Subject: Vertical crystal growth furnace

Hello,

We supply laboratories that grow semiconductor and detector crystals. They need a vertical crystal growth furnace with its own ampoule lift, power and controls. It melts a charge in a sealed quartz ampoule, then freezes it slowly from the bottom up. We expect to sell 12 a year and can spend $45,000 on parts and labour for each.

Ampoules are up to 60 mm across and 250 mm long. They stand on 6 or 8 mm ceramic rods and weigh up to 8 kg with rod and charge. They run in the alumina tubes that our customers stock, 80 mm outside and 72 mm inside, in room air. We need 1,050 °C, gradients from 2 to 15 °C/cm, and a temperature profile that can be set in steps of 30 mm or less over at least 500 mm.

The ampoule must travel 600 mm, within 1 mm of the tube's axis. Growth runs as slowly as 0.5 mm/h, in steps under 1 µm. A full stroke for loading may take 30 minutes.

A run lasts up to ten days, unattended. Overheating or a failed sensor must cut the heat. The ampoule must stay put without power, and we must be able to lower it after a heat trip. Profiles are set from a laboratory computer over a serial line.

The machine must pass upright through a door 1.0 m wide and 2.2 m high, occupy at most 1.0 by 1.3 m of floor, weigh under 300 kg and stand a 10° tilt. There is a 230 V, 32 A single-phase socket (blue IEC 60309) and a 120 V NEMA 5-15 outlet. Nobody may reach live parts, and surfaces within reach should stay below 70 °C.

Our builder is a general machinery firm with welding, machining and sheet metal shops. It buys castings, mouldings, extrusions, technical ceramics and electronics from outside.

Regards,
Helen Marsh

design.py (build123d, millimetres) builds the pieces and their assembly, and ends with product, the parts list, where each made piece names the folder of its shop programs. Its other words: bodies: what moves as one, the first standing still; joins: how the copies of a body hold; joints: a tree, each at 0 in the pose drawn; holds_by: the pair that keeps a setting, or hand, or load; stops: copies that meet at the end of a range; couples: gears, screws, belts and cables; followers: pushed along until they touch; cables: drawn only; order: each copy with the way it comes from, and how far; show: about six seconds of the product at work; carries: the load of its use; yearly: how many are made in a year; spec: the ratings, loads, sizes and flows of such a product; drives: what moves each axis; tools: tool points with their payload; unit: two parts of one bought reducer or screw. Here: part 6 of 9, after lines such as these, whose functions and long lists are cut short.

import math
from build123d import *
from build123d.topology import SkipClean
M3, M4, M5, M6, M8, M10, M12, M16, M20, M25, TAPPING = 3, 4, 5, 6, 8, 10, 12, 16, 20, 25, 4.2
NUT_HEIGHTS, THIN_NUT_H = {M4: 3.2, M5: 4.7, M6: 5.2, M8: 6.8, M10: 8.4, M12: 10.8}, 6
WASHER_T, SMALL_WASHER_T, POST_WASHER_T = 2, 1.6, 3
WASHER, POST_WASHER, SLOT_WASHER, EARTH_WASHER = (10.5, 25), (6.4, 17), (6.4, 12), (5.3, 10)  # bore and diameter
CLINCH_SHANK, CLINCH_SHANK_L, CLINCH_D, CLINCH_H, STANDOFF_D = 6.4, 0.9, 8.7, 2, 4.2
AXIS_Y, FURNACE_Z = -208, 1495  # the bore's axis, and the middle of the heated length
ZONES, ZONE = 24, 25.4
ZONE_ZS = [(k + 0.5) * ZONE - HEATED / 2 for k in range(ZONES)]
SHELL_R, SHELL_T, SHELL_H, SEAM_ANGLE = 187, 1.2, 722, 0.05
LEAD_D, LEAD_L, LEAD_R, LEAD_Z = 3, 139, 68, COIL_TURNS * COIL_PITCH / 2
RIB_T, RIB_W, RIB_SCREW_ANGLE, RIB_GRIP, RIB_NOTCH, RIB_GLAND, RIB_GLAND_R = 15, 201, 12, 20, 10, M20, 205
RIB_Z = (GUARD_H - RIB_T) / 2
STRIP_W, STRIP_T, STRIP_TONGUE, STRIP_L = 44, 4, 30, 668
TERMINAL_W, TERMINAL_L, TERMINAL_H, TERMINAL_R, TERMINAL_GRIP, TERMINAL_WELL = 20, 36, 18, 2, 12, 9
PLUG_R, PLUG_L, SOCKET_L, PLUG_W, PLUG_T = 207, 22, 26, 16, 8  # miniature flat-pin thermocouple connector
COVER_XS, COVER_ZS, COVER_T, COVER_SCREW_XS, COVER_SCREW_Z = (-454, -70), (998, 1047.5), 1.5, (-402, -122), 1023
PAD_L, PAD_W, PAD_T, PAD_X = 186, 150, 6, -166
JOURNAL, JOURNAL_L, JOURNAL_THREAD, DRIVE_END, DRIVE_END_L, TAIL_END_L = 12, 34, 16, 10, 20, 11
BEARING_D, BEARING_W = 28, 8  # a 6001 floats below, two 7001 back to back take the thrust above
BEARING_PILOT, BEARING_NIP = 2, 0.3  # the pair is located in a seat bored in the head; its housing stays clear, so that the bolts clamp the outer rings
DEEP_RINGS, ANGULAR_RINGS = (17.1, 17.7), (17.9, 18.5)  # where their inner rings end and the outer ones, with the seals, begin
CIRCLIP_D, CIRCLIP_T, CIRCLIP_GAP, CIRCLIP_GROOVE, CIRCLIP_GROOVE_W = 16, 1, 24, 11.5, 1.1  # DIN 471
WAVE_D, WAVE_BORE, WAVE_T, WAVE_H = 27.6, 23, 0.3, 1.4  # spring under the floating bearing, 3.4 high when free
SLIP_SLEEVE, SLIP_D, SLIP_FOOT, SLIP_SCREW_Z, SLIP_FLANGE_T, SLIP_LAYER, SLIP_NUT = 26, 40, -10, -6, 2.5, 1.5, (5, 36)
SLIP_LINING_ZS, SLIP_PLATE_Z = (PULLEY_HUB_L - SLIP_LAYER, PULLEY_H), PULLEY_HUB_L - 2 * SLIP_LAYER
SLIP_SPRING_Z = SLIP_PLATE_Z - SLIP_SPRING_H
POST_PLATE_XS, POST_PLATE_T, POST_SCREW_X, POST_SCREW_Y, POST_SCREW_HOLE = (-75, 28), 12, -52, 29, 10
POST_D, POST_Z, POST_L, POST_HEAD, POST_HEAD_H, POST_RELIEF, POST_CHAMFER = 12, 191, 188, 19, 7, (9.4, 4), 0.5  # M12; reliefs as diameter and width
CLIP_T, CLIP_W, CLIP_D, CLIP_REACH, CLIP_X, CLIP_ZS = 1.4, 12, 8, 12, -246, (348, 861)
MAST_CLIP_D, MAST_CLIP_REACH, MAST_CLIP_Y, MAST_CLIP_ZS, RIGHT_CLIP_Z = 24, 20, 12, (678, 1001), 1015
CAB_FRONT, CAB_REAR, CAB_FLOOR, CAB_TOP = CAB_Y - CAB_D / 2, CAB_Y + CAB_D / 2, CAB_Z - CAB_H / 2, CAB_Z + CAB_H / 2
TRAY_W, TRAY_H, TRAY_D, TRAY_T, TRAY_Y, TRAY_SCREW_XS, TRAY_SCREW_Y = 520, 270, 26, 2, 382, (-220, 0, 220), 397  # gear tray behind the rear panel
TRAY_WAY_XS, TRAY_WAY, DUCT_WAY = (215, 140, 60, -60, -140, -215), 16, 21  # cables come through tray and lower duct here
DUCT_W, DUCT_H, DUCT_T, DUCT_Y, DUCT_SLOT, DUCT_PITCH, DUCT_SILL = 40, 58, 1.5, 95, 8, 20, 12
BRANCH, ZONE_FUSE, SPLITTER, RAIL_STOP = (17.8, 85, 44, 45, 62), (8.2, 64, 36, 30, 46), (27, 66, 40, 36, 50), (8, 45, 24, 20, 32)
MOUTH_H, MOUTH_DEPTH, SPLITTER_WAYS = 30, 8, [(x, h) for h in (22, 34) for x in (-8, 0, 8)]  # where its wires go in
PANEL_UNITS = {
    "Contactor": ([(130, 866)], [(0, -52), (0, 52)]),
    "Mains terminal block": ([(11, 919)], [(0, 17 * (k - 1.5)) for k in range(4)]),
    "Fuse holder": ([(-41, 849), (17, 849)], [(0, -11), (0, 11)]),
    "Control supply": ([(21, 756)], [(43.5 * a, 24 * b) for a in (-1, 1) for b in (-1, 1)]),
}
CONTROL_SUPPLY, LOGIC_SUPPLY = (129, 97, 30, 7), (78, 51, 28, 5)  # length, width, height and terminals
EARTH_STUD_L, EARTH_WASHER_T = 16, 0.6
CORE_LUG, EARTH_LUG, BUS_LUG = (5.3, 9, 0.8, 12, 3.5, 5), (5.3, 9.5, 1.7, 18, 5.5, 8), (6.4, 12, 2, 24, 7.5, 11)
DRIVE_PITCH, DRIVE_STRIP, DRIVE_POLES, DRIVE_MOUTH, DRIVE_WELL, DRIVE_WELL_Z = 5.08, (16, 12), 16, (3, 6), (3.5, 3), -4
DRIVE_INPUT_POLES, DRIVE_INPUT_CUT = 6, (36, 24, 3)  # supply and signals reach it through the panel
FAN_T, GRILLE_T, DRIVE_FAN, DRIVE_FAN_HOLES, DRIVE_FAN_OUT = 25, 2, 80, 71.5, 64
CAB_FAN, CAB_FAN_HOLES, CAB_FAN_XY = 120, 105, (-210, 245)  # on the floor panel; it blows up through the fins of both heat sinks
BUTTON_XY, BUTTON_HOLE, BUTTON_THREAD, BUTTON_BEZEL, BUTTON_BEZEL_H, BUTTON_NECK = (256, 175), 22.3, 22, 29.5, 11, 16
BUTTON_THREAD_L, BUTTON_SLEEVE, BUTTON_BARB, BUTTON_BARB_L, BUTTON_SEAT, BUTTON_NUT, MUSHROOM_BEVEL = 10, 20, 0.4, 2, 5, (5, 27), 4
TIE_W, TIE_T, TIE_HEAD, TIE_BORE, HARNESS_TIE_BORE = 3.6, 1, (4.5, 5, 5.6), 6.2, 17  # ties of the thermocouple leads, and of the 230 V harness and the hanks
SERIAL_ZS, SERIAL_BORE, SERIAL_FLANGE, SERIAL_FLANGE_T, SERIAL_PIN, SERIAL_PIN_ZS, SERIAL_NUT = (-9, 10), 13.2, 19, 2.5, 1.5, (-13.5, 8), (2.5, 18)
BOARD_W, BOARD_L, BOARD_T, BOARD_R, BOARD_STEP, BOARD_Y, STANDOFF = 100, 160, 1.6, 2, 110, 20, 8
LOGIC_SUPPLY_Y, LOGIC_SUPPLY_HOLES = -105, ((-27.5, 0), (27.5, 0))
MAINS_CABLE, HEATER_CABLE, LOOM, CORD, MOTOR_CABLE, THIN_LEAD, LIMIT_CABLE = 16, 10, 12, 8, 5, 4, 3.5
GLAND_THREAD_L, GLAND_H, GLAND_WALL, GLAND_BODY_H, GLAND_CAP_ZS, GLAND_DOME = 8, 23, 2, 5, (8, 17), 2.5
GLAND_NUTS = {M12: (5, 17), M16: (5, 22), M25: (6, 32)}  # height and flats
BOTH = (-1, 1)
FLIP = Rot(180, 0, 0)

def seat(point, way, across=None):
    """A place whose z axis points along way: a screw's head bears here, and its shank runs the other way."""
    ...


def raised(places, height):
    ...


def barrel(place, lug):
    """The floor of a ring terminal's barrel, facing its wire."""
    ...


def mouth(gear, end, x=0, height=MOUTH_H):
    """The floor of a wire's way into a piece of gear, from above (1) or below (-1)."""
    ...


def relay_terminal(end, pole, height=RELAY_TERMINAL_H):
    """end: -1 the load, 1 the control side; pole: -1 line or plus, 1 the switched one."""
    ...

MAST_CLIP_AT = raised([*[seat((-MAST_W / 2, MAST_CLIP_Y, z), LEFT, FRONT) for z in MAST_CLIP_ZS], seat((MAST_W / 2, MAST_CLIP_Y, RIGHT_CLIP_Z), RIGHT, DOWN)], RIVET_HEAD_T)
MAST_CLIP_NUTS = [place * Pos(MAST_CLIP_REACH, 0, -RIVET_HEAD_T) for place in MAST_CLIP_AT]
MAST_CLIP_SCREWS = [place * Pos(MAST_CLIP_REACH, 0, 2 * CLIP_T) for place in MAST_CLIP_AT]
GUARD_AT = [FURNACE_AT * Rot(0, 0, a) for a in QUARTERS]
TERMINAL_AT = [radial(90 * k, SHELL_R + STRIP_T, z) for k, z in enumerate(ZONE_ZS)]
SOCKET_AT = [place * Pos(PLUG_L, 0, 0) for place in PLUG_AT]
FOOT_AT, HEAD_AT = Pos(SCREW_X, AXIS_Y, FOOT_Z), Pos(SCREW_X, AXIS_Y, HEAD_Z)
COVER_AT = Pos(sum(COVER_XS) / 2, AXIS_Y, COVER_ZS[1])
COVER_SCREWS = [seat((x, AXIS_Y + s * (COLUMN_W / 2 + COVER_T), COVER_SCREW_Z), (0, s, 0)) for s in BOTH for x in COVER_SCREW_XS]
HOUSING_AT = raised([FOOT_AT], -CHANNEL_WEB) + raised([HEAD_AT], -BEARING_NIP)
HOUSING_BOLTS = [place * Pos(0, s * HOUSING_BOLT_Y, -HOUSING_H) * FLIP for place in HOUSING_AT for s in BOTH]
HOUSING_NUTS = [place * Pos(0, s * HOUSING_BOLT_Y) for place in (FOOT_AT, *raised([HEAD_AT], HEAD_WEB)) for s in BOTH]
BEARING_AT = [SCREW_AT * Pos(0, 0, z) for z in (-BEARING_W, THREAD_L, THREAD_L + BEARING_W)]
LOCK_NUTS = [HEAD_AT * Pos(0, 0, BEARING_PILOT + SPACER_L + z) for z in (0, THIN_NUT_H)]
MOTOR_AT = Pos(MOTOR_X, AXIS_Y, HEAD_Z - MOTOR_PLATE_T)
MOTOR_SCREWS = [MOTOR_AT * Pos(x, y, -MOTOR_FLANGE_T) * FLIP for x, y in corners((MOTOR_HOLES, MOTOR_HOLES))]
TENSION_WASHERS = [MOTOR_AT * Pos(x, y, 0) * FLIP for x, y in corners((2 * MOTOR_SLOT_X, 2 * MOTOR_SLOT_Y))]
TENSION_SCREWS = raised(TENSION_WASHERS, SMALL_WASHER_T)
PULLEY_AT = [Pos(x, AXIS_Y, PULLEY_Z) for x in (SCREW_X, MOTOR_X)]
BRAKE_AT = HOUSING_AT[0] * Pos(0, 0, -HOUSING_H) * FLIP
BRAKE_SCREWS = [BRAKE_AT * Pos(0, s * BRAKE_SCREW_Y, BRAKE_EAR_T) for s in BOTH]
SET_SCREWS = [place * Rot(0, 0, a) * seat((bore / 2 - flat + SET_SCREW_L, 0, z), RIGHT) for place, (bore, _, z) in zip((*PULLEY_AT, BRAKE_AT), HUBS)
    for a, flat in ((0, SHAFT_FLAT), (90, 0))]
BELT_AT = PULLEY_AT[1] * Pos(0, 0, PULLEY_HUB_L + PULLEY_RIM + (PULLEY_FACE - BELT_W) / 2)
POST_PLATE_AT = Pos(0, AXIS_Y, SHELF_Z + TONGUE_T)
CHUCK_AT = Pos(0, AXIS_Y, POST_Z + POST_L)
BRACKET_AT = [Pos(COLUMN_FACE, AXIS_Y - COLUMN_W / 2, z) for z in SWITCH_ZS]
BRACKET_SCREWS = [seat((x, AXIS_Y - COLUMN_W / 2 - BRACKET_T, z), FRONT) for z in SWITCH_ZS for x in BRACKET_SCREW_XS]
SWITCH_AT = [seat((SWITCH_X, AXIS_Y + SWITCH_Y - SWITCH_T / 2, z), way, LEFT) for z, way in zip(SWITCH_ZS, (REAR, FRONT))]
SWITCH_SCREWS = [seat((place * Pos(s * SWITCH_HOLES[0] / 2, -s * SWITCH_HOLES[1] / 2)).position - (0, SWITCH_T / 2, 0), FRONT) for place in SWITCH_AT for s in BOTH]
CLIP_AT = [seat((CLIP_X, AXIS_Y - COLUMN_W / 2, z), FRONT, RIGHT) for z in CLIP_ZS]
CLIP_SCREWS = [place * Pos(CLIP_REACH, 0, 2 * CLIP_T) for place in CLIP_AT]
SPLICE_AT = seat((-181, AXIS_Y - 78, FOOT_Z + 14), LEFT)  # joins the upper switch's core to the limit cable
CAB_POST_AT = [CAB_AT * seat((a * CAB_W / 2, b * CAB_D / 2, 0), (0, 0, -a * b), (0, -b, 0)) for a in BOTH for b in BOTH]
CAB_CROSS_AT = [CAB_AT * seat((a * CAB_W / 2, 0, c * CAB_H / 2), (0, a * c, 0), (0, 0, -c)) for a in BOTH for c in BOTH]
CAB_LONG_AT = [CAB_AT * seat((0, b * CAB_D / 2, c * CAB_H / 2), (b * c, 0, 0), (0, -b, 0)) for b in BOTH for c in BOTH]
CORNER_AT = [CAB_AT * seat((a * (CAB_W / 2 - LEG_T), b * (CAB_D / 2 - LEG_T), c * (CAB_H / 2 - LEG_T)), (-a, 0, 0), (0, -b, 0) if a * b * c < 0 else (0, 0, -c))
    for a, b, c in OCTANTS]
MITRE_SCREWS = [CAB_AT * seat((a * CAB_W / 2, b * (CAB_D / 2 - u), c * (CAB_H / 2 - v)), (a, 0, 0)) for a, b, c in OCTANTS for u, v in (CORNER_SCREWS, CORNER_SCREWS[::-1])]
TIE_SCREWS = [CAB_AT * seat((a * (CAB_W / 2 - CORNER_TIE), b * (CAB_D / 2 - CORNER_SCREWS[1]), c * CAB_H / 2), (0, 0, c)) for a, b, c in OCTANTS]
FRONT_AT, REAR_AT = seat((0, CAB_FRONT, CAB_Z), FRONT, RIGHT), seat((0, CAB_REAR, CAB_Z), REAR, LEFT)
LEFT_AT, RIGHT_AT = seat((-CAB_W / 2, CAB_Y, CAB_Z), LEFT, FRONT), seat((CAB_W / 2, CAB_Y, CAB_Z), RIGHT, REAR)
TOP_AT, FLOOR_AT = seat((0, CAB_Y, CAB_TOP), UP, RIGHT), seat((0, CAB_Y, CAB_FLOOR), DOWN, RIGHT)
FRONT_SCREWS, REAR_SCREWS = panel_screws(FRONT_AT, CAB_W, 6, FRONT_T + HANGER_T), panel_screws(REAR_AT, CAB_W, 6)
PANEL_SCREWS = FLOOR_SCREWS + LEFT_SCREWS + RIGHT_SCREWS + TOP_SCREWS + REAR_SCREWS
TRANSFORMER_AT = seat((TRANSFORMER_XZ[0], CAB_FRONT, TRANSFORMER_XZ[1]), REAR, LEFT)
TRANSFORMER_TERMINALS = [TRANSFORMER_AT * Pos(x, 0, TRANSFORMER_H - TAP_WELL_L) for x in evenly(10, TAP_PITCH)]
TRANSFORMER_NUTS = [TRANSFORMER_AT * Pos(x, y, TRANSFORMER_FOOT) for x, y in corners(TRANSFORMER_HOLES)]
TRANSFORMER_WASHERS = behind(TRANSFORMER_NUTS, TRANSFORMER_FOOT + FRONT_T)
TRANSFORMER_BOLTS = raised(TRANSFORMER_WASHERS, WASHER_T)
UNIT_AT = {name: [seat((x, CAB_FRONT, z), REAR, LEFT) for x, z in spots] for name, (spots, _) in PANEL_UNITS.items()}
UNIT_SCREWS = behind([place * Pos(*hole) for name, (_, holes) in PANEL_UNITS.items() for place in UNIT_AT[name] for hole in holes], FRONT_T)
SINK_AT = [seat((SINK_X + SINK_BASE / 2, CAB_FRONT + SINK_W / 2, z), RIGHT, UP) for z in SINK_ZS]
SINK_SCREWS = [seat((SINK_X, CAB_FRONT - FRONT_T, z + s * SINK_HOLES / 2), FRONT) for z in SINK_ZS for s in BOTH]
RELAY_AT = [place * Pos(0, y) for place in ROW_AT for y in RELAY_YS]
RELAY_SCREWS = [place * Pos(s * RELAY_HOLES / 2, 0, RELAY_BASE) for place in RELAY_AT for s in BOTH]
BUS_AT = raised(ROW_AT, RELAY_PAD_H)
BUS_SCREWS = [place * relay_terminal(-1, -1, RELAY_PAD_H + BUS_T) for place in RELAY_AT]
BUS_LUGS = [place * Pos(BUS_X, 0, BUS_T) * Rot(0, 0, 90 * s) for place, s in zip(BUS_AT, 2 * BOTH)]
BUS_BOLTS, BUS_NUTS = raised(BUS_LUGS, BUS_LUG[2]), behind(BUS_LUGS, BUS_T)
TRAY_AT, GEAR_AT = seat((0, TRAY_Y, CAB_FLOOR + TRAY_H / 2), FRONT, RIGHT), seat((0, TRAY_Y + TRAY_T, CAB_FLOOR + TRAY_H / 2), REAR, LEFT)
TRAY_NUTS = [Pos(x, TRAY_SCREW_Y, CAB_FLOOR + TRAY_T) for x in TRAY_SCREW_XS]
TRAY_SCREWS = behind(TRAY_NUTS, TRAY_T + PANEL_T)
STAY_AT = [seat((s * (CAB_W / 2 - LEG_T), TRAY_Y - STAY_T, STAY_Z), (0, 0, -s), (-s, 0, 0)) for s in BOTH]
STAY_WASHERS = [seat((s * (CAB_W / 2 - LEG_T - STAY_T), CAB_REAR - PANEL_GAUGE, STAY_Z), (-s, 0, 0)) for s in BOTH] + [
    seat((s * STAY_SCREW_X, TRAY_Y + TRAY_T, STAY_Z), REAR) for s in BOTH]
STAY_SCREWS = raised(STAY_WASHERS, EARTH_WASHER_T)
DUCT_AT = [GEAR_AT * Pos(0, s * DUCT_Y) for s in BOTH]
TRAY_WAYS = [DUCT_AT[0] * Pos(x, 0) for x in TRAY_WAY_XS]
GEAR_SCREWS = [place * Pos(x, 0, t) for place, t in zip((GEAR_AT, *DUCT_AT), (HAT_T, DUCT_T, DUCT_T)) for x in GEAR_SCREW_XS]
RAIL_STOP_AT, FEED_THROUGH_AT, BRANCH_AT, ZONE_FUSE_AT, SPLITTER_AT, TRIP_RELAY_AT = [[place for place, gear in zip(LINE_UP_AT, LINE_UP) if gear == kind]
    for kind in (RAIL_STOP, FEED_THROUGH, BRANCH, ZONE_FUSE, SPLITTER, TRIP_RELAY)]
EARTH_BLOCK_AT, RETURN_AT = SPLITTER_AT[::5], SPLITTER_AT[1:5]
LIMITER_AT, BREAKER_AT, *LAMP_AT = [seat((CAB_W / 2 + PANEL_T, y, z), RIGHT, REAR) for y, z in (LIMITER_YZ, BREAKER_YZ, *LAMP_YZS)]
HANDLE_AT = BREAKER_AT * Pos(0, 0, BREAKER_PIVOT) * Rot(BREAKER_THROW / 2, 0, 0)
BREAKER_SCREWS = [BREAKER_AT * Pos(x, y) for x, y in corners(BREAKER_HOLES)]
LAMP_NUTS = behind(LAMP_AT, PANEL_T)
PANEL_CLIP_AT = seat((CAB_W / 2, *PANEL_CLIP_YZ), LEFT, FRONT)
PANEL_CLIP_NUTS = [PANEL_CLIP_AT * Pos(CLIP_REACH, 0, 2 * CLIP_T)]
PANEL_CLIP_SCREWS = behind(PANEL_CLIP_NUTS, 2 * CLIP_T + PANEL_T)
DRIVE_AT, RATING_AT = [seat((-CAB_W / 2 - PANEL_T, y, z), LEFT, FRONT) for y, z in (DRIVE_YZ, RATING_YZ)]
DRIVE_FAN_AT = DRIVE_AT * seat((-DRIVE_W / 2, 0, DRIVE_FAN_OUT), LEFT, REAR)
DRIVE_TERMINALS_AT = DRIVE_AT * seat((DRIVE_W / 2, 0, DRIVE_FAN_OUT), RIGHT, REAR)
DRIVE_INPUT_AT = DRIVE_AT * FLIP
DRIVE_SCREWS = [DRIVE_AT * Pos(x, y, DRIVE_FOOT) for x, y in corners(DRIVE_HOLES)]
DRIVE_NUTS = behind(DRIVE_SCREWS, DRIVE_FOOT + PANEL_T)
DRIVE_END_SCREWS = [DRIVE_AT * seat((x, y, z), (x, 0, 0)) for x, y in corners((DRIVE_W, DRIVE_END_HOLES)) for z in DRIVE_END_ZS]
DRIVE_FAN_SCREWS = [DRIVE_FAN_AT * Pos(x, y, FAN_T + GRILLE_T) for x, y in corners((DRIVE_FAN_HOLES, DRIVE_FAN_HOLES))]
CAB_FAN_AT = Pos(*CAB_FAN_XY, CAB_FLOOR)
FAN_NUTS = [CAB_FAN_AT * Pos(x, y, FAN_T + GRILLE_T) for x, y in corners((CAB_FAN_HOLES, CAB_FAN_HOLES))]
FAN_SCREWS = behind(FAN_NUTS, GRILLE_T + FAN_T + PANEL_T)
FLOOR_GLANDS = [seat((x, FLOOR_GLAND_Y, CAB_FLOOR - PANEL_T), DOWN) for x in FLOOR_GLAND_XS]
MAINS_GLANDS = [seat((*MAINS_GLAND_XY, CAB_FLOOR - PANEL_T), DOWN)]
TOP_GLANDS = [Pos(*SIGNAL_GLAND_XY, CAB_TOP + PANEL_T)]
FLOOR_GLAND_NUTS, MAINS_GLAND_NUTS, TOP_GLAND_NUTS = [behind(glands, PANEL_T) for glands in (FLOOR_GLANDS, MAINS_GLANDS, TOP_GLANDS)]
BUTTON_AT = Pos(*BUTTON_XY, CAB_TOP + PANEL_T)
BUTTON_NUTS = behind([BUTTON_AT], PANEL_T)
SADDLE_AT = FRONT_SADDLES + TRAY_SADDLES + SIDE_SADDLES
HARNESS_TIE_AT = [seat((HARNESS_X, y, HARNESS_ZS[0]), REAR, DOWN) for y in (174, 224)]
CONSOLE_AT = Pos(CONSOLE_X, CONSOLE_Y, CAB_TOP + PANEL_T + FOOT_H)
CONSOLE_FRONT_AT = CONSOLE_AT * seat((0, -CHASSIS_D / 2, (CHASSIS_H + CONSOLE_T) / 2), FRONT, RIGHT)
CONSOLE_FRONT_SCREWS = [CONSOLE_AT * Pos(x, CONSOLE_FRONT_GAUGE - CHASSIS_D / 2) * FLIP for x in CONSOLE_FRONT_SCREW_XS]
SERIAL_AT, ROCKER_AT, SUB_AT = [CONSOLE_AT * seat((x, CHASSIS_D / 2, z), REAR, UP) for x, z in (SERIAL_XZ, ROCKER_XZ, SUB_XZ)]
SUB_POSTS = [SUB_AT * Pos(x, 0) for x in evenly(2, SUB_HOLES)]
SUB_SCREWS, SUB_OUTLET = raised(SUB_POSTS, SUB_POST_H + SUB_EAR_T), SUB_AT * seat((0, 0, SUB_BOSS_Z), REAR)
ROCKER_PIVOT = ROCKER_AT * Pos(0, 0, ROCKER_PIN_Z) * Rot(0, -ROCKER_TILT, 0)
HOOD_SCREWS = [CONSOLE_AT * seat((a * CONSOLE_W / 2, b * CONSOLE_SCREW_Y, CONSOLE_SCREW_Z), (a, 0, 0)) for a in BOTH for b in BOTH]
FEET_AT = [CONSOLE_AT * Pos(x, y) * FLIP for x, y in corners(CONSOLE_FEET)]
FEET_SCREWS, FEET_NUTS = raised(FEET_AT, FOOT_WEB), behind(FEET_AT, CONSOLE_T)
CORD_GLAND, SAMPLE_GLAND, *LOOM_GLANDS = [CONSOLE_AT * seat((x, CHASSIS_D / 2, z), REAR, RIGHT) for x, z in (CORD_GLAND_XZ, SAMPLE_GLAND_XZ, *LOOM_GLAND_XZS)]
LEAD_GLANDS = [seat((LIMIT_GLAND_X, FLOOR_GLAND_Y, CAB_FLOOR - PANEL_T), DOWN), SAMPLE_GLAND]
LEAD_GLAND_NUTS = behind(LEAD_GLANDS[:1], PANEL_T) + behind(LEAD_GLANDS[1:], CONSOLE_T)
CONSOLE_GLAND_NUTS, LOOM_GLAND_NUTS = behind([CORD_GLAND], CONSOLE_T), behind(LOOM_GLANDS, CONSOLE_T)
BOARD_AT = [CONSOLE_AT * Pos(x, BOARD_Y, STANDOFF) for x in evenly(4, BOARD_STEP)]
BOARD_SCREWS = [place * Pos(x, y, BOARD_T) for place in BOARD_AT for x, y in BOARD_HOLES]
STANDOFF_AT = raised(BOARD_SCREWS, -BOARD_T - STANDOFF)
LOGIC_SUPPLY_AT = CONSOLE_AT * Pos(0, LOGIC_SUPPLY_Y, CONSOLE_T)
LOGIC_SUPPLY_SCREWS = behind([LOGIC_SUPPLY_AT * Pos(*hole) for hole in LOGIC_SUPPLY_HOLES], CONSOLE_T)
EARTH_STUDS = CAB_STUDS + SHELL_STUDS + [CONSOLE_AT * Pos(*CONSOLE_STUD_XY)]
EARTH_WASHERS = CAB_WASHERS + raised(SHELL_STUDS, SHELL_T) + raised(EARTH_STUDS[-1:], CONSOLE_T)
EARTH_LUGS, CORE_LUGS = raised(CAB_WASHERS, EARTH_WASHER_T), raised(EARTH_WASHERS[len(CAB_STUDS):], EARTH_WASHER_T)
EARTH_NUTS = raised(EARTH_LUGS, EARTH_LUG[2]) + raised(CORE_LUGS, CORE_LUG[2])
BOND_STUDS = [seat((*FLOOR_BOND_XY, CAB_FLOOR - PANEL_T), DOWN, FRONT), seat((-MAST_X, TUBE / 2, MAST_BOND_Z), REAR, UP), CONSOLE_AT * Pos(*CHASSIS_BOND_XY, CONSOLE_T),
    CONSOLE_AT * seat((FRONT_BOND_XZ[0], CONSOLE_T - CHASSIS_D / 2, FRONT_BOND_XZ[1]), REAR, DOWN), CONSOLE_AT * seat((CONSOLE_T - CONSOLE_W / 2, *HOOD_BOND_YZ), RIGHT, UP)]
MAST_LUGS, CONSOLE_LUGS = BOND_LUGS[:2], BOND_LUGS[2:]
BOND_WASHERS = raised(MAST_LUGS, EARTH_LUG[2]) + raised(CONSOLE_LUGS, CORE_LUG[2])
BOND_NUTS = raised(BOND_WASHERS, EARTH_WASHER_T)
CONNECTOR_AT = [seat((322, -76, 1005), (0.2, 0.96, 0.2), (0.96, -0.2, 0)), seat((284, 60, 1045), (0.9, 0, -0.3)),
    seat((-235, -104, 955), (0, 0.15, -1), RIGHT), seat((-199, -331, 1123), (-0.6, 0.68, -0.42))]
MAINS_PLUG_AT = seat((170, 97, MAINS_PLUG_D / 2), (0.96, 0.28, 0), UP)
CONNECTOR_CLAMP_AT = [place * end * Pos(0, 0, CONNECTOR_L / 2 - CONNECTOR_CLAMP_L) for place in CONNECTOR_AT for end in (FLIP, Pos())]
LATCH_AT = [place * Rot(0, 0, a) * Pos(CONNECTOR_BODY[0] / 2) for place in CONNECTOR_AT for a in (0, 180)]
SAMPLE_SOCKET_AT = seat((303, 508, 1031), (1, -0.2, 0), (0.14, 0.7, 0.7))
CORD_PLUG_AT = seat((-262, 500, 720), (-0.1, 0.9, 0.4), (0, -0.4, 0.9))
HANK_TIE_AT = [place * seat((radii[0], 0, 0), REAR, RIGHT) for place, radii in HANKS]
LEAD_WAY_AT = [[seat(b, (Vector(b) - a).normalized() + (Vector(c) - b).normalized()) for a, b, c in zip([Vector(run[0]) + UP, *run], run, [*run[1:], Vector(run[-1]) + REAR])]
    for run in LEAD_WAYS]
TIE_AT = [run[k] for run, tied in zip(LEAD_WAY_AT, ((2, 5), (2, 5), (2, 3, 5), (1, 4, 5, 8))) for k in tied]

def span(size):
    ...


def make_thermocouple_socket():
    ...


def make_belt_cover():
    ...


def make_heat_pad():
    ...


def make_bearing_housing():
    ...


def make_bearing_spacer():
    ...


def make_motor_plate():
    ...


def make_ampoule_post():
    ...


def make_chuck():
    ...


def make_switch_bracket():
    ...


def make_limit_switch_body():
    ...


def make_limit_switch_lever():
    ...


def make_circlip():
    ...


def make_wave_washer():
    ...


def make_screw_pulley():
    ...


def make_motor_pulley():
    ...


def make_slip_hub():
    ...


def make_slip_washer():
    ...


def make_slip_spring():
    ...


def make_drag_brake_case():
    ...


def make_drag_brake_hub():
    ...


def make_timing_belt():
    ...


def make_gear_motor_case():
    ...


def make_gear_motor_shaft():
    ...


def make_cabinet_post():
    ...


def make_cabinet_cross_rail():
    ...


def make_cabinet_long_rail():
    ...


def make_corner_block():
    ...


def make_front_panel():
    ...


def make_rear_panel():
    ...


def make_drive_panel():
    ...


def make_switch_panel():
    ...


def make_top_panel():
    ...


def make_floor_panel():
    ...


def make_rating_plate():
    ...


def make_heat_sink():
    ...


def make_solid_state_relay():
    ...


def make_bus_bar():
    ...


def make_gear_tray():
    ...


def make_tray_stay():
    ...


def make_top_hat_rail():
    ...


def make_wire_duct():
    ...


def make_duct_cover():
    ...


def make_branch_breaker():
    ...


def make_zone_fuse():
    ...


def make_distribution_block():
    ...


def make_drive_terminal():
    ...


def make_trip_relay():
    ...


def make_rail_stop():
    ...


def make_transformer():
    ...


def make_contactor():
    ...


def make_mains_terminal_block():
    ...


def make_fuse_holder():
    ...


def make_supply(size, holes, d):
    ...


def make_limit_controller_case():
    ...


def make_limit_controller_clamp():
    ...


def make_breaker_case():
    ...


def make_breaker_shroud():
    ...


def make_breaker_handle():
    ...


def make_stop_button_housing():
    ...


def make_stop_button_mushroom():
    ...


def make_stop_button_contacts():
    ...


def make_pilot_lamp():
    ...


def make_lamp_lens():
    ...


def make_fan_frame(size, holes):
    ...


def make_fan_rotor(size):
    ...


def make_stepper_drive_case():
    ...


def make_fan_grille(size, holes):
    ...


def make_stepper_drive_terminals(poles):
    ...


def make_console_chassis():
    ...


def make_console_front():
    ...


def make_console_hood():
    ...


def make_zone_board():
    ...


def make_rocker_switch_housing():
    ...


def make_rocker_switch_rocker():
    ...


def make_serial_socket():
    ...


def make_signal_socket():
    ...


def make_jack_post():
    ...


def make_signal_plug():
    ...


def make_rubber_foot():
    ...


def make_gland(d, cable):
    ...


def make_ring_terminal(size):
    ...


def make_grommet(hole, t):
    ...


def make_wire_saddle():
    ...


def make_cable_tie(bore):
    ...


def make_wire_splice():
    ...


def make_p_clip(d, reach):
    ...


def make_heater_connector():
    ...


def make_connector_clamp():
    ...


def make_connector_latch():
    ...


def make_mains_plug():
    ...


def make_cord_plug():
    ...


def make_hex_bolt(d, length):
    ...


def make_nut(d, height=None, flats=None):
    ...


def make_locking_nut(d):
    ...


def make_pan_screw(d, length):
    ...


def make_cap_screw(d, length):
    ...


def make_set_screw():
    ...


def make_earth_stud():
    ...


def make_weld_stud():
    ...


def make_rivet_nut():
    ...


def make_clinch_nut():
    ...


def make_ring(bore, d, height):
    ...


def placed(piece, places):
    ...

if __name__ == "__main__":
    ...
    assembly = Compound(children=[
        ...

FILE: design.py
        Pos(0, AXIS_Y, POST_Z) * make_ampoule_post(),  # Ampoule post-1
        POST_PLATE_AT * Pos(0, 0, POST_PLATE_T) * make_nut(POST_D),  # Post nut-1
        CHUCK_AT * make_chuck(),  # Chuck-1
        *placed(make_bearing_housing(), HOUSING_AT),  # Bearing housing
        *placed(make_cap_screw(M6, 35), HOUSING_BOLTS),  # Housing bolt
        *placed(make_nut(M6), HOUSING_NUTS),  # Housing nut
        BEARING_AT[0] * make_ring(JOURNAL, DEEP_RINGS[0], BEARING_W),  # Bearing inner ring-1
        BEARING_AT[0] * make_ring(DEEP_RINGS[1], BEARING_D, BEARING_W),  # Bearing outer ring-1
        *placed(make_ring(JOURNAL, ANGULAR_RINGS[0], BEARING_W), BEARING_AT[1:]),  # Angular bearing inner ring
        *placed(make_ring(ANGULAR_RINGS[1], BEARING_D, BEARING_W), BEARING_AT[1:]),  # Angular bearing outer ring
        HEAD_AT * Pos(0, 0, BEARING_PILOT) * make_bearing_spacer(),  # Bearing spacer-1
        *placed(make_nut(JOURNAL, THIN_NUT_H), LOCK_NUTS),  # Lock nut
        BEARING_AT[0] * Pos(0, 0, -CIRCLIP_T) * make_circlip(),  # Circlip-1
        BEARING_AT[0] * Pos(0, 0, -WAVE_H) * make_wave_washer(),  # Wave washer-1
        MOTOR_AT * make_motor_plate(),  # Motor plate-1
        *placed(make_ring(*SLOT_WASHER, SMALL_WASHER_T), TENSION_WASHERS),  # Tension washer
        *placed(make_cap_screw(M6, 16), TENSION_SCREWS),  # Tension screw
        MOTOR_AT * make_gear_motor_case(),  # Gear motor case-1
        MOTOR_AT * make_gear_motor_shaft(),  # Gear motor shaft-1
        *placed(make_cap_screw(M5, 16), MOTOR_SCREWS),  # Motor screw
        PULLEY_AT[0] * make_screw_pulley(),  # Screw pulley-1
        PULLEY_AT[1] * make_motor_pulley(),  # Motor pulley-1
        PULLEY_AT[1] * make_slip_hub(),  # Slip hub-1
        *placed(make_slip_washer(), [PULLEY_AT[1] * Pos(0, 0, z) for z in SLIP_LINING_ZS]),  # Slip lining
        PULLEY_AT[1] * Pos(0, 0, SLIP_PLATE_Z) * make_slip_washer(),  # Slip plate-1
        PULLEY_AT[1] * Pos(0, 0, SLIP_SPRING_Z) * make_slip_spring(),  # Slip spring-1
        PULLEY_AT[1] * Pos(0, 0, SLIP_SPRING_Z) * FLIP * make_nut(SLIP_SLEEVE, *SLIP_NUT),  # Slip nut-1
        BRAKE_AT * make_drag_brake_case(),  # Drag brake case-1
        BRAKE_AT * make_drag_brake_hub(),  # Drag brake hub-1
        *placed(make_pan_screw(M4, 10), BRAKE_SCREWS),  # Brake screw
        *placed(make_set_screw(), SET_SCREWS),  # Set screw
        BELT_AT * make_timing_belt(),  # Timing belt-1
        COVER_AT * make_belt_cover(),  # Belt cover-1
        *placed(make_pan_screw(M4, 8), COVER_SCREWS),  # Cover screw
        Pos(PAD_X, AXIS_Y, COVER_ZS[1]) * make_heat_pad(),  # Heat pad-1
        *placed(make_switch_bracket(), BRACKET_AT),  # Switch bracket
        *placed(make_pan_screw(M4, 8), BRACKET_SCREWS),  # Bracket screw
        *placed(make_limit_switch_body(), SWITCH_AT),  # Limit switch body
        *placed(make_limit_switch_lever(), SWITCH_AT),  # Limit switch lever
        *placed(make_pan_screw(M3, 14), SWITCH_SCREWS),  # Switch screw
        *placed(make_p_clip(CLIP_D, CLIP_REACH), CLIP_AT),  # Column clip
        *placed(make_pan_screw(M4, 8), CLIP_SCREWS),  # Column clip screw
        *placed(make_rivet_nut(), MAST_CLIP_NUTS),  # Mast clip nut
        *placed(make_p_clip(MAST_CLIP_D, MAST_CLIP_REACH), MAST_CLIP_AT),  # Mast clip
        *placed(make_pan_screw(M4, 16), MAST_CLIP_SCREWS),  # Mast clip screw

        *placed(make_cabinet_post(), CAB_POST_AT),  # Cabinet post
        *placed(make_cabinet_cross_rail(), CAB_CROSS_AT),  # Cabinet cross rail
        *placed(make_cabinet_long_rail(), CAB_LONG_AT),  # Cabinet long rail
        *placed(make_corner_block(), CORNER_AT),  # Corner block

        *placed(make_pan_screw(M5, 12), MITRE_SCREWS),  # Mitre screw
        *placed(make_pan_screw(M5, 12), TIE_SCREWS),  # Corner screw
        FRONT_AT * make_front_panel(),  # Front panel-1
        REAR_AT * make_rear_panel(),  # Rear panel-1
        LEFT_AT * make_drive_panel(),  # Drive panel-1
        RIGHT_AT * make_switch_panel(),  # Switch panel-1
        TOP_AT * make_top_panel(),  # Top panel-1
        FLOOR_AT * make_floor_panel(),  # Floor panel-1
        *placed(make_earth_stud(), EARTH_STUDS),  # Earth stud
        *placed(make_ring(*EARTH_WASHER, EARTH_WASHER_T), EARTH_WASHERS),  # Earth lock washer
        *placed(make_ring_terminal(EARTH_LUG), EARTH_LUGS),  # Earth lug
        *placed(make_ring_terminal(CORE_LUG), CORE_LUGS),  # Core lug
        *placed(make_nut(M5), EARTH_NUTS),  # Earth nut
        *placed(make_weld_stud(), BOND_STUDS),  # Bonding stud
        *placed(make_ring_terminal(EARTH_LUG), MAST_LUGS),  # Mast lug
        *placed(make_ring_terminal(CORE_LUG), CONSOLE_LUGS),  # Console lug
        *placed(make_ring(*EARTH_WASHER, EARTH_WASHER_T), BOND_WASHERS),  # Bonding washer
        *placed(make_nut(M5), BOND_NUTS),  # Bonding nut
        *placed(make_pan_screw(M5, 16), FRONT_SCREWS),  # Front screw
        *placed(make_pan_screw(M5, 10), PANEL_SCREWS),  # Panel screw
        RATING_AT * make_rating_plate(),  # Rating plate-1
        TRANSFORMER_AT * make_transformer(),  # Transformer-1
        *placed(make_hex_bolt(M10, 25), TRANSFORMER_BOLTS),  # Transformer bolt
        *placed(make_ring(*WASHER, WASHER_T), TRANSFORMER_WASHERS),  # Transformer washer
        *placed(make_locking_nut(M10), TRANSFORMER_NUTS),  # Transformer nut
        *placed(make_contactor(), UNIT_AT["Contactor"]),  # Contactor
        *placed(make_mains_terminal_block(), UNIT_AT["Mains terminal block"]),  # Mains terminal block
        *placed(make_fuse_holder(), UNIT_AT["Fuse holder"]),  # Fuse holder
        *placed(make_supply(CONTROL_SUPPLY, PANEL_UNITS["Control supply"][1], M4), UNIT_AT["Control supply"]),  # Control supply
        *placed(make_pan_screw(M4, 10), UNIT_SCREWS),  # Unit screw
        *placed(make_heat_sink(), SINK_AT),  # Heat sink
        *placed(make_pan_screw(M5, 12), SINK_SCREWS),  # Sink screw
        *placed(make_solid_state_relay(), RELAY_AT),  # Solid state relay
        *placed(make_pan_screw(M4, 10), RELAY_SCREWS),  # Relay screw
        *placed(make_bus_bar(), BUS_AT),  # Bus bar
        *placed(make_pan_screw(M4, 8), BUS_SCREWS),  # Bus screw
        *placed(make_ring_terminal(BUS_LUG), BUS_LUGS),  # Bus lug
        *placed(make_hex_bolt(M6, 12), BUS_BOLTS),  # Bus bolt
        *placed(make_nut(M6), BUS_NUTS),  # Bus nut
        TRAY_AT * make_gear_tray(),  # Gear tray-1
        *placed(make_clinch_nut(), TRAY_NUTS),  # Tray nut
        *placed(make_pan_screw(M5, 10), TRAY_SCREWS),  # Tray screw
        *placed(make_tray_stay(), STAY_AT),  # Tray stay
        *placed(make_ring(*EARTH_WASHER, EARTH_WASHER_T), STAY_WASHERS),  # Stay washer
        *placed(make_pan_screw(M5, 12), STAY_SCREWS),  # Stay screw
        *placed(make_grommet(TRAY_WAY, TRAY_T), raised(TRAY_WAYS, -TRAY_T)),  # Tray grommet
        *placed(make_wire_saddle(), SADDLE_AT),  # Wire saddle
        GEAR_AT * make_top_hat_rail(),  # Top-hat rail-1
        *placed(make_wire_duct(), DUCT_AT),  # Wire duct
        *placed(make_duct_cover(), DUCT_AT),  # Duct cover
        *placed(make_pan_screw(TAPPING, 9.5), GEAR_SCREWS),  # Duct screw
        *placed(make_branch_breaker(), BRANCH_AT),  # Branch breaker
        *placed(make_zone_fuse(), ZONE_FUSE_AT),  # Zone fuse
        *placed(make_distribution_block(), RETURN_AT),  # Return block
        *placed(make_distribution_block(), EARTH_BLOCK_AT),  # Earth block
        *placed(make_drive_terminal(), FEED_THROUGH_AT),  # Drive terminal
        *placed(make_trip_relay(), TRIP_RELAY_AT),  # Trip relay
        *placed(make_rail_stop(), RAIL_STOP_AT),  # Rail stop
        LIMITER_AT * make_limit_controller_case(),  # Limit controller case-1
        LIMITER_AT * make_limit_controller_clamp(),  # Limit controller clamp-1
        BREAKER_AT * make_breaker_case(),  # Breaker case-1
        HANDLE_AT * make_breaker_handle(),  # Breaker handle-1
        BREAKER_AT * make_breaker_shroud(),  # Breaker shroud-1
        *placed(make_pan_screw(M3, 8), BREAKER_SCREWS),  # Breaker screw
        *placed(make_pilot_lamp(), LAMP_AT),  # Pilot lamp
        *placed(make_lamp_lens(), LAMP_AT),  # Lamp lens
        *placed(make_nut(M12, THIN_NUT_H), LAMP_NUTS),  # Lamp nut
        PANEL_CLIP_AT * make_p_clip(CLIP_D, CLIP_REACH),  # Panel clip-1
        *placed(make_pan_screw(M4, 12), PANEL_CLIP_SCREWS),  # Panel clip screw
        *placed(make_locking_nut(M4), PANEL_CLIP_NUTS),  # Panel clip nut
        BUTTON_AT * make_stop_button_housing(),  # Stop button housing-1
        BUTTON_AT * make_stop_button_mushroom(),  # Stop button mushroom-1
        BUTTON_AT * make_stop_button_contacts(),  # Stop button contacts-1
        *placed(make_nut(BUTTON_THREAD, *BUTTON_NUT), BUTTON_NUTS),  # Stop button nut
        CAB_FAN_AT * make_fan_frame(CAB_FAN, CAB_FAN_HOLES),  # Cabinet fan frame-1
        CAB_FAN_AT * make_fan_rotor(CAB_FAN),  # Cabinet fan rotor-1
        CAB_FAN_AT * Pos(0, 0, FAN_T) * make_fan_grille(CAB_FAN, CAB_FAN_HOLES),  # Fan guard-1
        *placed(make_pan_screw(M4, 35), FAN_SCREWS),  # Fan screw
        *placed(make_locking_nut(M4), FAN_NUTS),  # Fan nut
        DRIVE_AT * make_stepper_drive_case(),  # Stepper drive case-1
        DRIVE_FAN_AT * make_fan_rotor(DRIVE_FAN),  # Stepper drive fan rotor-1
        DRIVE_FAN_AT * Pos(0, 0, FAN_T) * make_fan_grille(DRIVE_FAN, DRIVE_FAN_HOLES),  # Stepper drive grille-1
        DRIVE_TERMINALS_AT * make_stepper_drive_terminals(DRIVE_POLES),  # Stepper drive terminals-1
        DRIVE_INPUT_AT * make_stepper_drive_terminals(DRIVE_INPUT_POLES),  # Stepper drive inputs-1
        *placed(make_pan_screw(M3, 6), DRIVE_END_SCREWS),  # Drive end screw
        *placed(make_pan_screw(M4, 35), DRIVE_FAN_SCREWS),  # Drive fan screw
        *placed(make_pan_screw(M4, 12), DRIVE_SCREWS),  # Drive screw
        *placed(make_locking_nut(M4), DRIVE_NUTS),  # Drive nut
        *placed(make_gland(M16, HEATER_CABLE), FLOOR_GLANDS + TOP_GLANDS),  # Cabinet gland
        *placed(make_nut(M16, *GLAND_NUTS[M16]), FLOOR_GLAND_NUTS + TOP_GLAND_NUTS),  # Cabinet gland nut
        *placed(make_gland(M25, MAINS_CABLE), MAINS_GLANDS),  # Mains gland
        *placed(make_nut(M25, *GLAND_NUTS[M25]), MAINS_GLAND_NUTS),  # Mains gland nut
        *placed(make_gland(M12, THIN_LEAD), LEAD_GLANDS),  # Lead gland
        *placed(make_nut(M12, *GLAND_NUTS[M12]), LEAD_GLAND_NUTS),  # Lead gland nut

        CONSOLE_AT * make_console_chassis(),  # Console chassis-1
        CONSOLE_FRONT_AT * make_console_front(),  # Console front-1
        *placed(make_pan_screw(TAPPING, 9.5), CONSOLE_FRONT_SCREWS),  # Console screw
        CONSOLE_AT * make_console_hood(),  # Console hood-1
        *placed(make_pan_screw(TAPPING, 9.5), HOOD_SCREWS),  # Hood screw
        *placed(make_rubber_foot(), FEET_AT),  # Rubber foot
        *placed(make_pan_screw(M5, 10), FEET_SCREWS),  # Foot screw
        *placed(make_clinch_nut(), FEET_NUTS),  # Foot nut
        *placed(make_ring(M3, STANDOFF_D, STANDOFF), STANDOFF_AT),  # Standoff
        *placed(make_zone_board(), BOARD_AT),  # Zone board
        *placed(make_pan_screw(M3, 6), BOARD_SCREWS),  # Board screw
        LOGIC_SUPPLY_AT * make_supply(LOGIC_SUPPLY, LOGIC_SUPPLY_HOLES, M3),  # Logic supply-1
        *placed(make_pan_screw(M3, 6), LOGIC_SUPPLY_SCREWS),  # Supply screw
        ROCKER_AT * make_rocker_switch_housing(),  # Rocker switch housing-1
        ROCKER_PIVOT * make_rocker_switch_rocker(),  # Rocker switch rocker-1
        SERIAL_AT * make_serial_socket(),  # Serial socket-1
        SERIAL_AT * make_nut(M16, *SERIAL_NUT),  # Serial socket nut-1
        SUB_AT * make_signal_socket(),  # Signal socket-1
        *placed(make_jack_post(), SUB_POSTS),  # Socket post
        SUB_AT * make_signal_plug(),  # Signal plug-1
        *placed(make_pan_screw(M3, 6), SUB_SCREWS),  # Signal plug screw
        CORD_GLAND * make_gland(M16, CORD),  # Cord gland-1
        *placed(make_nut(M16, *GLAND_NUTS[M16]), CONSOLE_GLAND_NUTS),  # Console gland nut
        *placed(make_gland(M25, LOOM), LOOM_GLANDS),  # Loom gland
        *placed(make_nut(M25, *GLAND_NUTS[M25]), LOOM_GLAND_NUTS),  # Loom gland nut

        *placed(make_heater_connector(), CONNECTOR_AT),  # Heater connector
        *placed(make_connector_clamp(), CONNECTOR_CLAMP_AT),  # Connector clamp
        *placed(make_connector_latch(), LATCH_AT),  # Connector latch
        *placed(make_cable_tie(TIE_BORE), TIE_AT),  # Cable tie
        *placed(make_cable_tie(HARNESS_TIE_BORE), HARNESS_TIE_AT),  # Harness tie
        HANK_TIE_AT[0] * make_cable_tie(HARNESS_TIE_BORE),  # Lift cable tie-1
        *placed(make_cable_tie(HARNESS_TIE_BORE), HANK_TIE_AT[1:]),  # Hank tie
        SPLICE_AT * make_wire_splice(),  # Wire splice-1
        SAMPLE_SOCKET_AT * make_thermocouple_socket(),  # Sample socket-1
        MAINS_PLUG_AT * make_mains_plug(),  # Mains plug-1
        CORD_PLUG_AT * make_cord_plug(),  # Cord plug-1
    ])


# ---------------------------------------------------------------- cables
GREY, PALE, YELLOW, BLACK, RED, BROWN, BLUE, GREEN, AMBER = [f"{colour} plastic"
    for colour in ("#6f7378", "#b4b8bd", "#ecd21c", "#141414", "#b3261e", "#6b3d1e", "#1f4fa3", "#3c9a3c", "#c9802e")]
BEND, PACKING, LAY, HANK_SPREAD = 3.2, 0.54, 137.5, 4  # bend radius in diameters; and how the wires of a bundle lie about its middle
LIFT_CORES = BLACK, BLACK, RED, AMBER  # step, direction, 5 V, and the drive's answer that it is ready
DUCT_TOP_Z, DUCT_LANE_Y = DUCT_AT[1].position.Z + DUCT_W, GEAR_AT.position.Y + MOUTH_H  # over the upper duct, and in line with the gear's mouths
LOAD_WAY_X, CONTROL_WAY_X, FEED_WAY_X, RISER_Y, ARCH_Z = -160, -172, -250, 374, 640  # ways of the relays' wires to and over the tray


def spot(place, x=0, y=0, z=0):
    return (place * Pos(x, y, z)).position


def out_of(place, *reach):
    """A run that starts on a terminal and leaves it along its axis."""
    return [spot(place, z=z) for z in (0, *(reach or (20,)))]


def into(place, *reach):
    return out_of(place, *reach)[::-1]


def gland_in(gland):
    return [spot(gland, z=z) for z in (GLAND_H + 7, GLAND_H, -GLAND_THREAD_L, -GLAND_THREAD_L - 14)]


def through_clip(clip, aside):
    return [spot(clip, aside, y, CLIP_T + MAST_CLIP_D / 2) for y in span(16)]


def coil(place, radii, step, turns):
    """Spare length, wound about the z axis of place from its x axis on."""
    return [spot(place, (radii[0] + 5 * math.sin(k / 2)) * math.cos(k * math.pi / 4), (radii[1] + 5 * math.cos(k / 2)) * math.sin(k * math.pi / 4), k * step / 8)
        for k in range(round(8 * turns) + 1)]


def hank(d, place, radii, strands, steps):
    """Spare length, in steps of an eighth of a turn; its strands lie side by side, and close up in the tie."""
    for k in steps:
        a, twist, r = k * math.pi / 4, k * math.pi / 4 / strands, (HARNESS_TIE_BORE - d) / 2 + HANK_SPREAD * bool(k % 8)
        yield spot(place, (radii[0] + r * math.cos(twist)) * math.cos(a), (radii[1] + r * math.cos(twist)) * math.sin(a), r * math.sin(twist))


def to(x=None, y=None, z=None):
    """A straight move that keeps the other coordinates."""
    return x, y, z


def stepped(start, *moves):
    points = [Vector(start)]
    for move in moves:
        points.append(Vector(*[old if new is None else new for old, new in zip(points[-1], move)]))
    return [point for point, onward in zip(points, points[1:]) if (onward - point).length > 1] + points[-1:]


def bent(d, *moves):
    """Straight runs with round bends between them: the ends of each run, and its direction."""
    steps = stepped(*moves)
    points = [steps[0], *[b for a, b, c in zip(steps, steps[1:], steps[2:]) if (b - a).get_angle(c - b) > 2], steps[-1]]
    legs = [b - a for a, b in zip(points, points[1:])]
    cuts = [0, *[BEND * d * math.tan(math.radians(u.get_angle(v)) / 2) for u, v in zip(legs, legs[1:])], 0]
    rooms = [1, *[leg.length / max(first + last, leg.length) for leg, first, last in zip(legs, cuts, cuts[1:])], 1]
    cuts = [cut * min(before, after) for cut, before, after in zip(cuts, rooms, rooms[1:])]
    return [Axis(point, leg) for start, leg, first, last in zip(points, legs, cuts, cuts[1:])
        for point in stepped(start + leg.normalized() * first, start + leg - leg.normalized() * last)]


def cable(d, finish, *stations, carries=("frame", ())):
    """A cable through points, or axes where its direction is set. carries: the body that hangs on it."""
    points = [station.position if isinstance(station, Axis) else Vector(station) for station in stations]
    chords = [(b - a) / (b - a).length ** 1.5 for a, b in zip(points, points[1:])]
    ways = [station.direction if isinstance(station, Axis) else (u + v).normalized() for station, u, v in zip(stations, chords[:1] + chords, chords + chords[-1:])]
    return {"d": d, "finish": finish, "through": [[carries[0] if point in carries[1] else "frame", [round(v, 2) for v in point], [round(v, 3) for v in way]]
        for point, way in zip(points, ways)]}


def laid(d, finish, *moves):
    return cable(d, finish, *bent(d, *moves))


def lane(path, r, angle):
    """A run that keeps its place beside a path, mitred at the corners."""
    ways = [(b - a).normalized() for a, b in zip(path, path[1:])]
    points = [spot(seat(path[0], ways[0]) * Rot(0, 0, angle), r)]
    for corner, u, v in zip(path[1:], ways, ways[1:] + ways[-1:]):
        points.append(points[-1] + u * ((corner - points[-1]).dot(u + v) / u.dot(u + v)))
    return points


def abreast(run, point):
    """The leg of a run that passes nearest to a point, and the nearest place on it."""
    feet = [a + (b - a) * min(max((point - a).dot(b - a) / (b - a).dot(b - a), 0), 1) for a, b in zip(run, run[1:])]
    return min(enumerate(feet), key=lambda foot: (foot[1] - point).length)


def merging(run, point, room):
    """A run that a wire joins from a point: at a slant, if that is too near for two bends."""
    if len(run) == 1 or (run[0] - point).length >= room:
        return run
    onward = run[1] - run[0]
    return [run[0] + onward.normalized() * room, *run[1:]] if onward.length > 2 * room else run[1:]


def bundle(path, *wires):
    """Wires that lie side by side. Each is (d, finish, first, last): two runs from its terminals to where it joins and leaves the path."""
    filled = 0
    for n, (d, finish, first, last) in enumerate(wires):
        own, first, last = lane(path, PACKING * math.sqrt(filled), LAY * n), stepped(*first), stepped(*last)
        (i, a), (j, b) = abreast(own, first[-1]), abreast(own, last[-1])
        run = stepped(a, *(own[i + 1:j + 1] if i <= j else own[i:j:-1]), b)
        for end in (first[-1], last[-1]):
            run = merging(run, end, 2 * BEND * d)[::-1]
        yield laid(d, finish, *first, *run, *last[::-1])
        filled += d * d


def thermocouple_leads():
    """Six leads twist down each rail and run on in one of the two sleeves."""
    for k, socket in enumerate(SOCKET_AT[:ZONES]):
        twisted = [spot(place * Rot(0, 0, 15 * k + 130 * n), TIE_BORE / 2 - 0.8, 0, z) for n, place in enumerate(LEAD_WAY_AT[k % 4])
            for z in (span(TIE_W) if place in TIE_AT else (0,))]
        yield cable(2, (AMBER, YELLOW, AMBER)[k % 3], spot(socket, SOCKET_L), spot(socket, SOCKET_L + 3), spot(socket, SOCKET_L + 11) - (0, 0, 8),
            spot(socket, SOCKET_L + 14) - (0, 0, 26), *[p for p in twisted if p.Z < socket.position.Z - 50])


def zone_wires():
    """Behind each guard twelve wires rise from the gland to the terminals, and the earth core goes to its stud."""
    for k, terminal in enumerate(TERMINAL_AT):
        for s in BOTH:
            side, lane, r = GUARD_AT[k % 4], s * (18 + 2.2 * (k // 4)), SHELL_R + STRIP_T + TERMINAL_H / 2
            z = ZONE_ZS[k] + s * LEAD_Z
            rise = [spot(side, r, lane, h) for h in (32 - RIB_Z, 42 - RIB_Z, z - 20, z - 8) if z > 70 - RIB_Z]
            yield cable(1.8, RED, spot(side, RIB_GLAND_R, s * 2, -RIB_Z), spot(side, RIB_GLAND_R, s * 5, 12 - RIB_Z), spot(side, r + 4, s * 16, 19 - RIB_Z),
                *rise, *bent(1.8, spot(side, r, s * (TERMINAL_W / 2 + 1), z), spot(side, r, s * LEAD_D / 2, z)))
    for lug in CORE_LUGS[:4]:
        side = min(GUARD_AT, key=lambda place: (spot(place, SHELL_R) - lug.position).length)
        yield cable(1.8, GREEN, spot(side, RIB_GLAND_R + 2, 0, -RIB_Z), spot(side, RIB_GLAND_R + 4, 2, 12 - RIB_Z), spot(side, RIB_GLAND_R + 3, 16, 16 - RIB_Z),
            *into(barrel(lug, CORE_LUG), 7, 19))


def slot(x):
    return DUCT_PITCH * round(x / DUCT_PITCH)


def ducted(terminal, deep=0):
    """From a mouth of the gear through the nearest slot into its duct, to so far beyond the duct's middle."""
    x, _, z = terminal.position
    middle = min((duct.position.Z for duct in DUCT_AT), key=lambda height: abs(height - z))
    out = math.copysign(1, middle - z)
    return stepped(*out_of(terminal, MOUTH_DEPTH + 3), to(x=slot(x), z=middle - out * (DUCT_W / 2 + 3)), to(z=middle + out * deep))


def over_tray(terminal, x, y):
    """From an upper mouth along the duct, and up out of it at x."""
    run = ducted(terminal)
    return stepped(*run, to(x, y), to(z=DUCT_TOP_Z)) if abs(run[-1].X - x) > 1 else stepped(*run[:-1], to(y=y, z=DUCT_TOP_Z))


def through_tray(terminal, grommet):
    """From a lower mouth along the duct, to just behind a grommet."""
    run = ducted(terminal)
    run = run if abs(run[-1].X - grommet.position.X) > DUCT_PITCH / 2 else run[:-1]
    return stepped(*run, to(x=grommet.position.X, z=grommet.position.Z), spot(grommet, z=6))

def secondary_wiring():
    """Each secondary feeds a breaker and a bus bar; each relay feeds its zone's fuse; the returns meet in a block."""
    for row, (breaker, splitter, lug) in enumerate(zip(BRANCH_AT, RETURN_AT, BUS_LUGS)):
        for k, (colour, inlet) in enumerate(((BROWN, breaker * mouth(BRANCH, 1)), (BLUE, splitter * mouth(SPLITTER, 1)))):
            source = TRANSFORMER_TERMINALS[9 - 2 * row - k]
            far = abs(inlet.position.X - source.position.X) > 3 * DUCT_PITCH
            yield laid(7, colour, *over_tray(inlet, slot((source if far else inlet).position.X), DUCT_LANE_Y + 16 * far), to(z=ARCH_Z + 10 * far), to(y=356 - 8 * far),
                *into(source, 38 - 8 * far))
        feed = barrel(lug, BUS_LUG)
        rise = [to(z=feed.position.Z), to(x=feed.position.X)] if row else [to(z=ARCH_Z), to(x=LOAD_WAY_X + DUCT_PITCH), to(y=350), to(z=feed.position.Z), spot(feed, z=30)]
        yield laid(7, BROWN, *ducted(breaker * mouth(BRANCH, -1), 8), to(FEED_WAY_X, DUCT_LANE_Y + 7.2 * (3 - row)), *rise, feed.position)
        loads = [relay * relay_terminal(-1, 1) for relay in RELAY_AT[6 * row:6 * row + 6]]
        depth, over = DUCT_LANE_Y + 5 * row, [] if row else [to(y=RISER_Y), to(z=ARCH_Z)]
        path = stepped((LOAD_WAY_X, CAB_FRONT, loads[0].position.Z), *over, to(y=depth), to(z=DUCT_TOP_Z))
        yield from bundle(path, *[(2.4, RED, out_of(load, 14), over_tray(fuse * mouth(ZONE_FUSE, 1), LOAD_WAY_X, depth))
            for load, fuse in zip(loads, ZONE_FUSE_AT[6 * row:])])
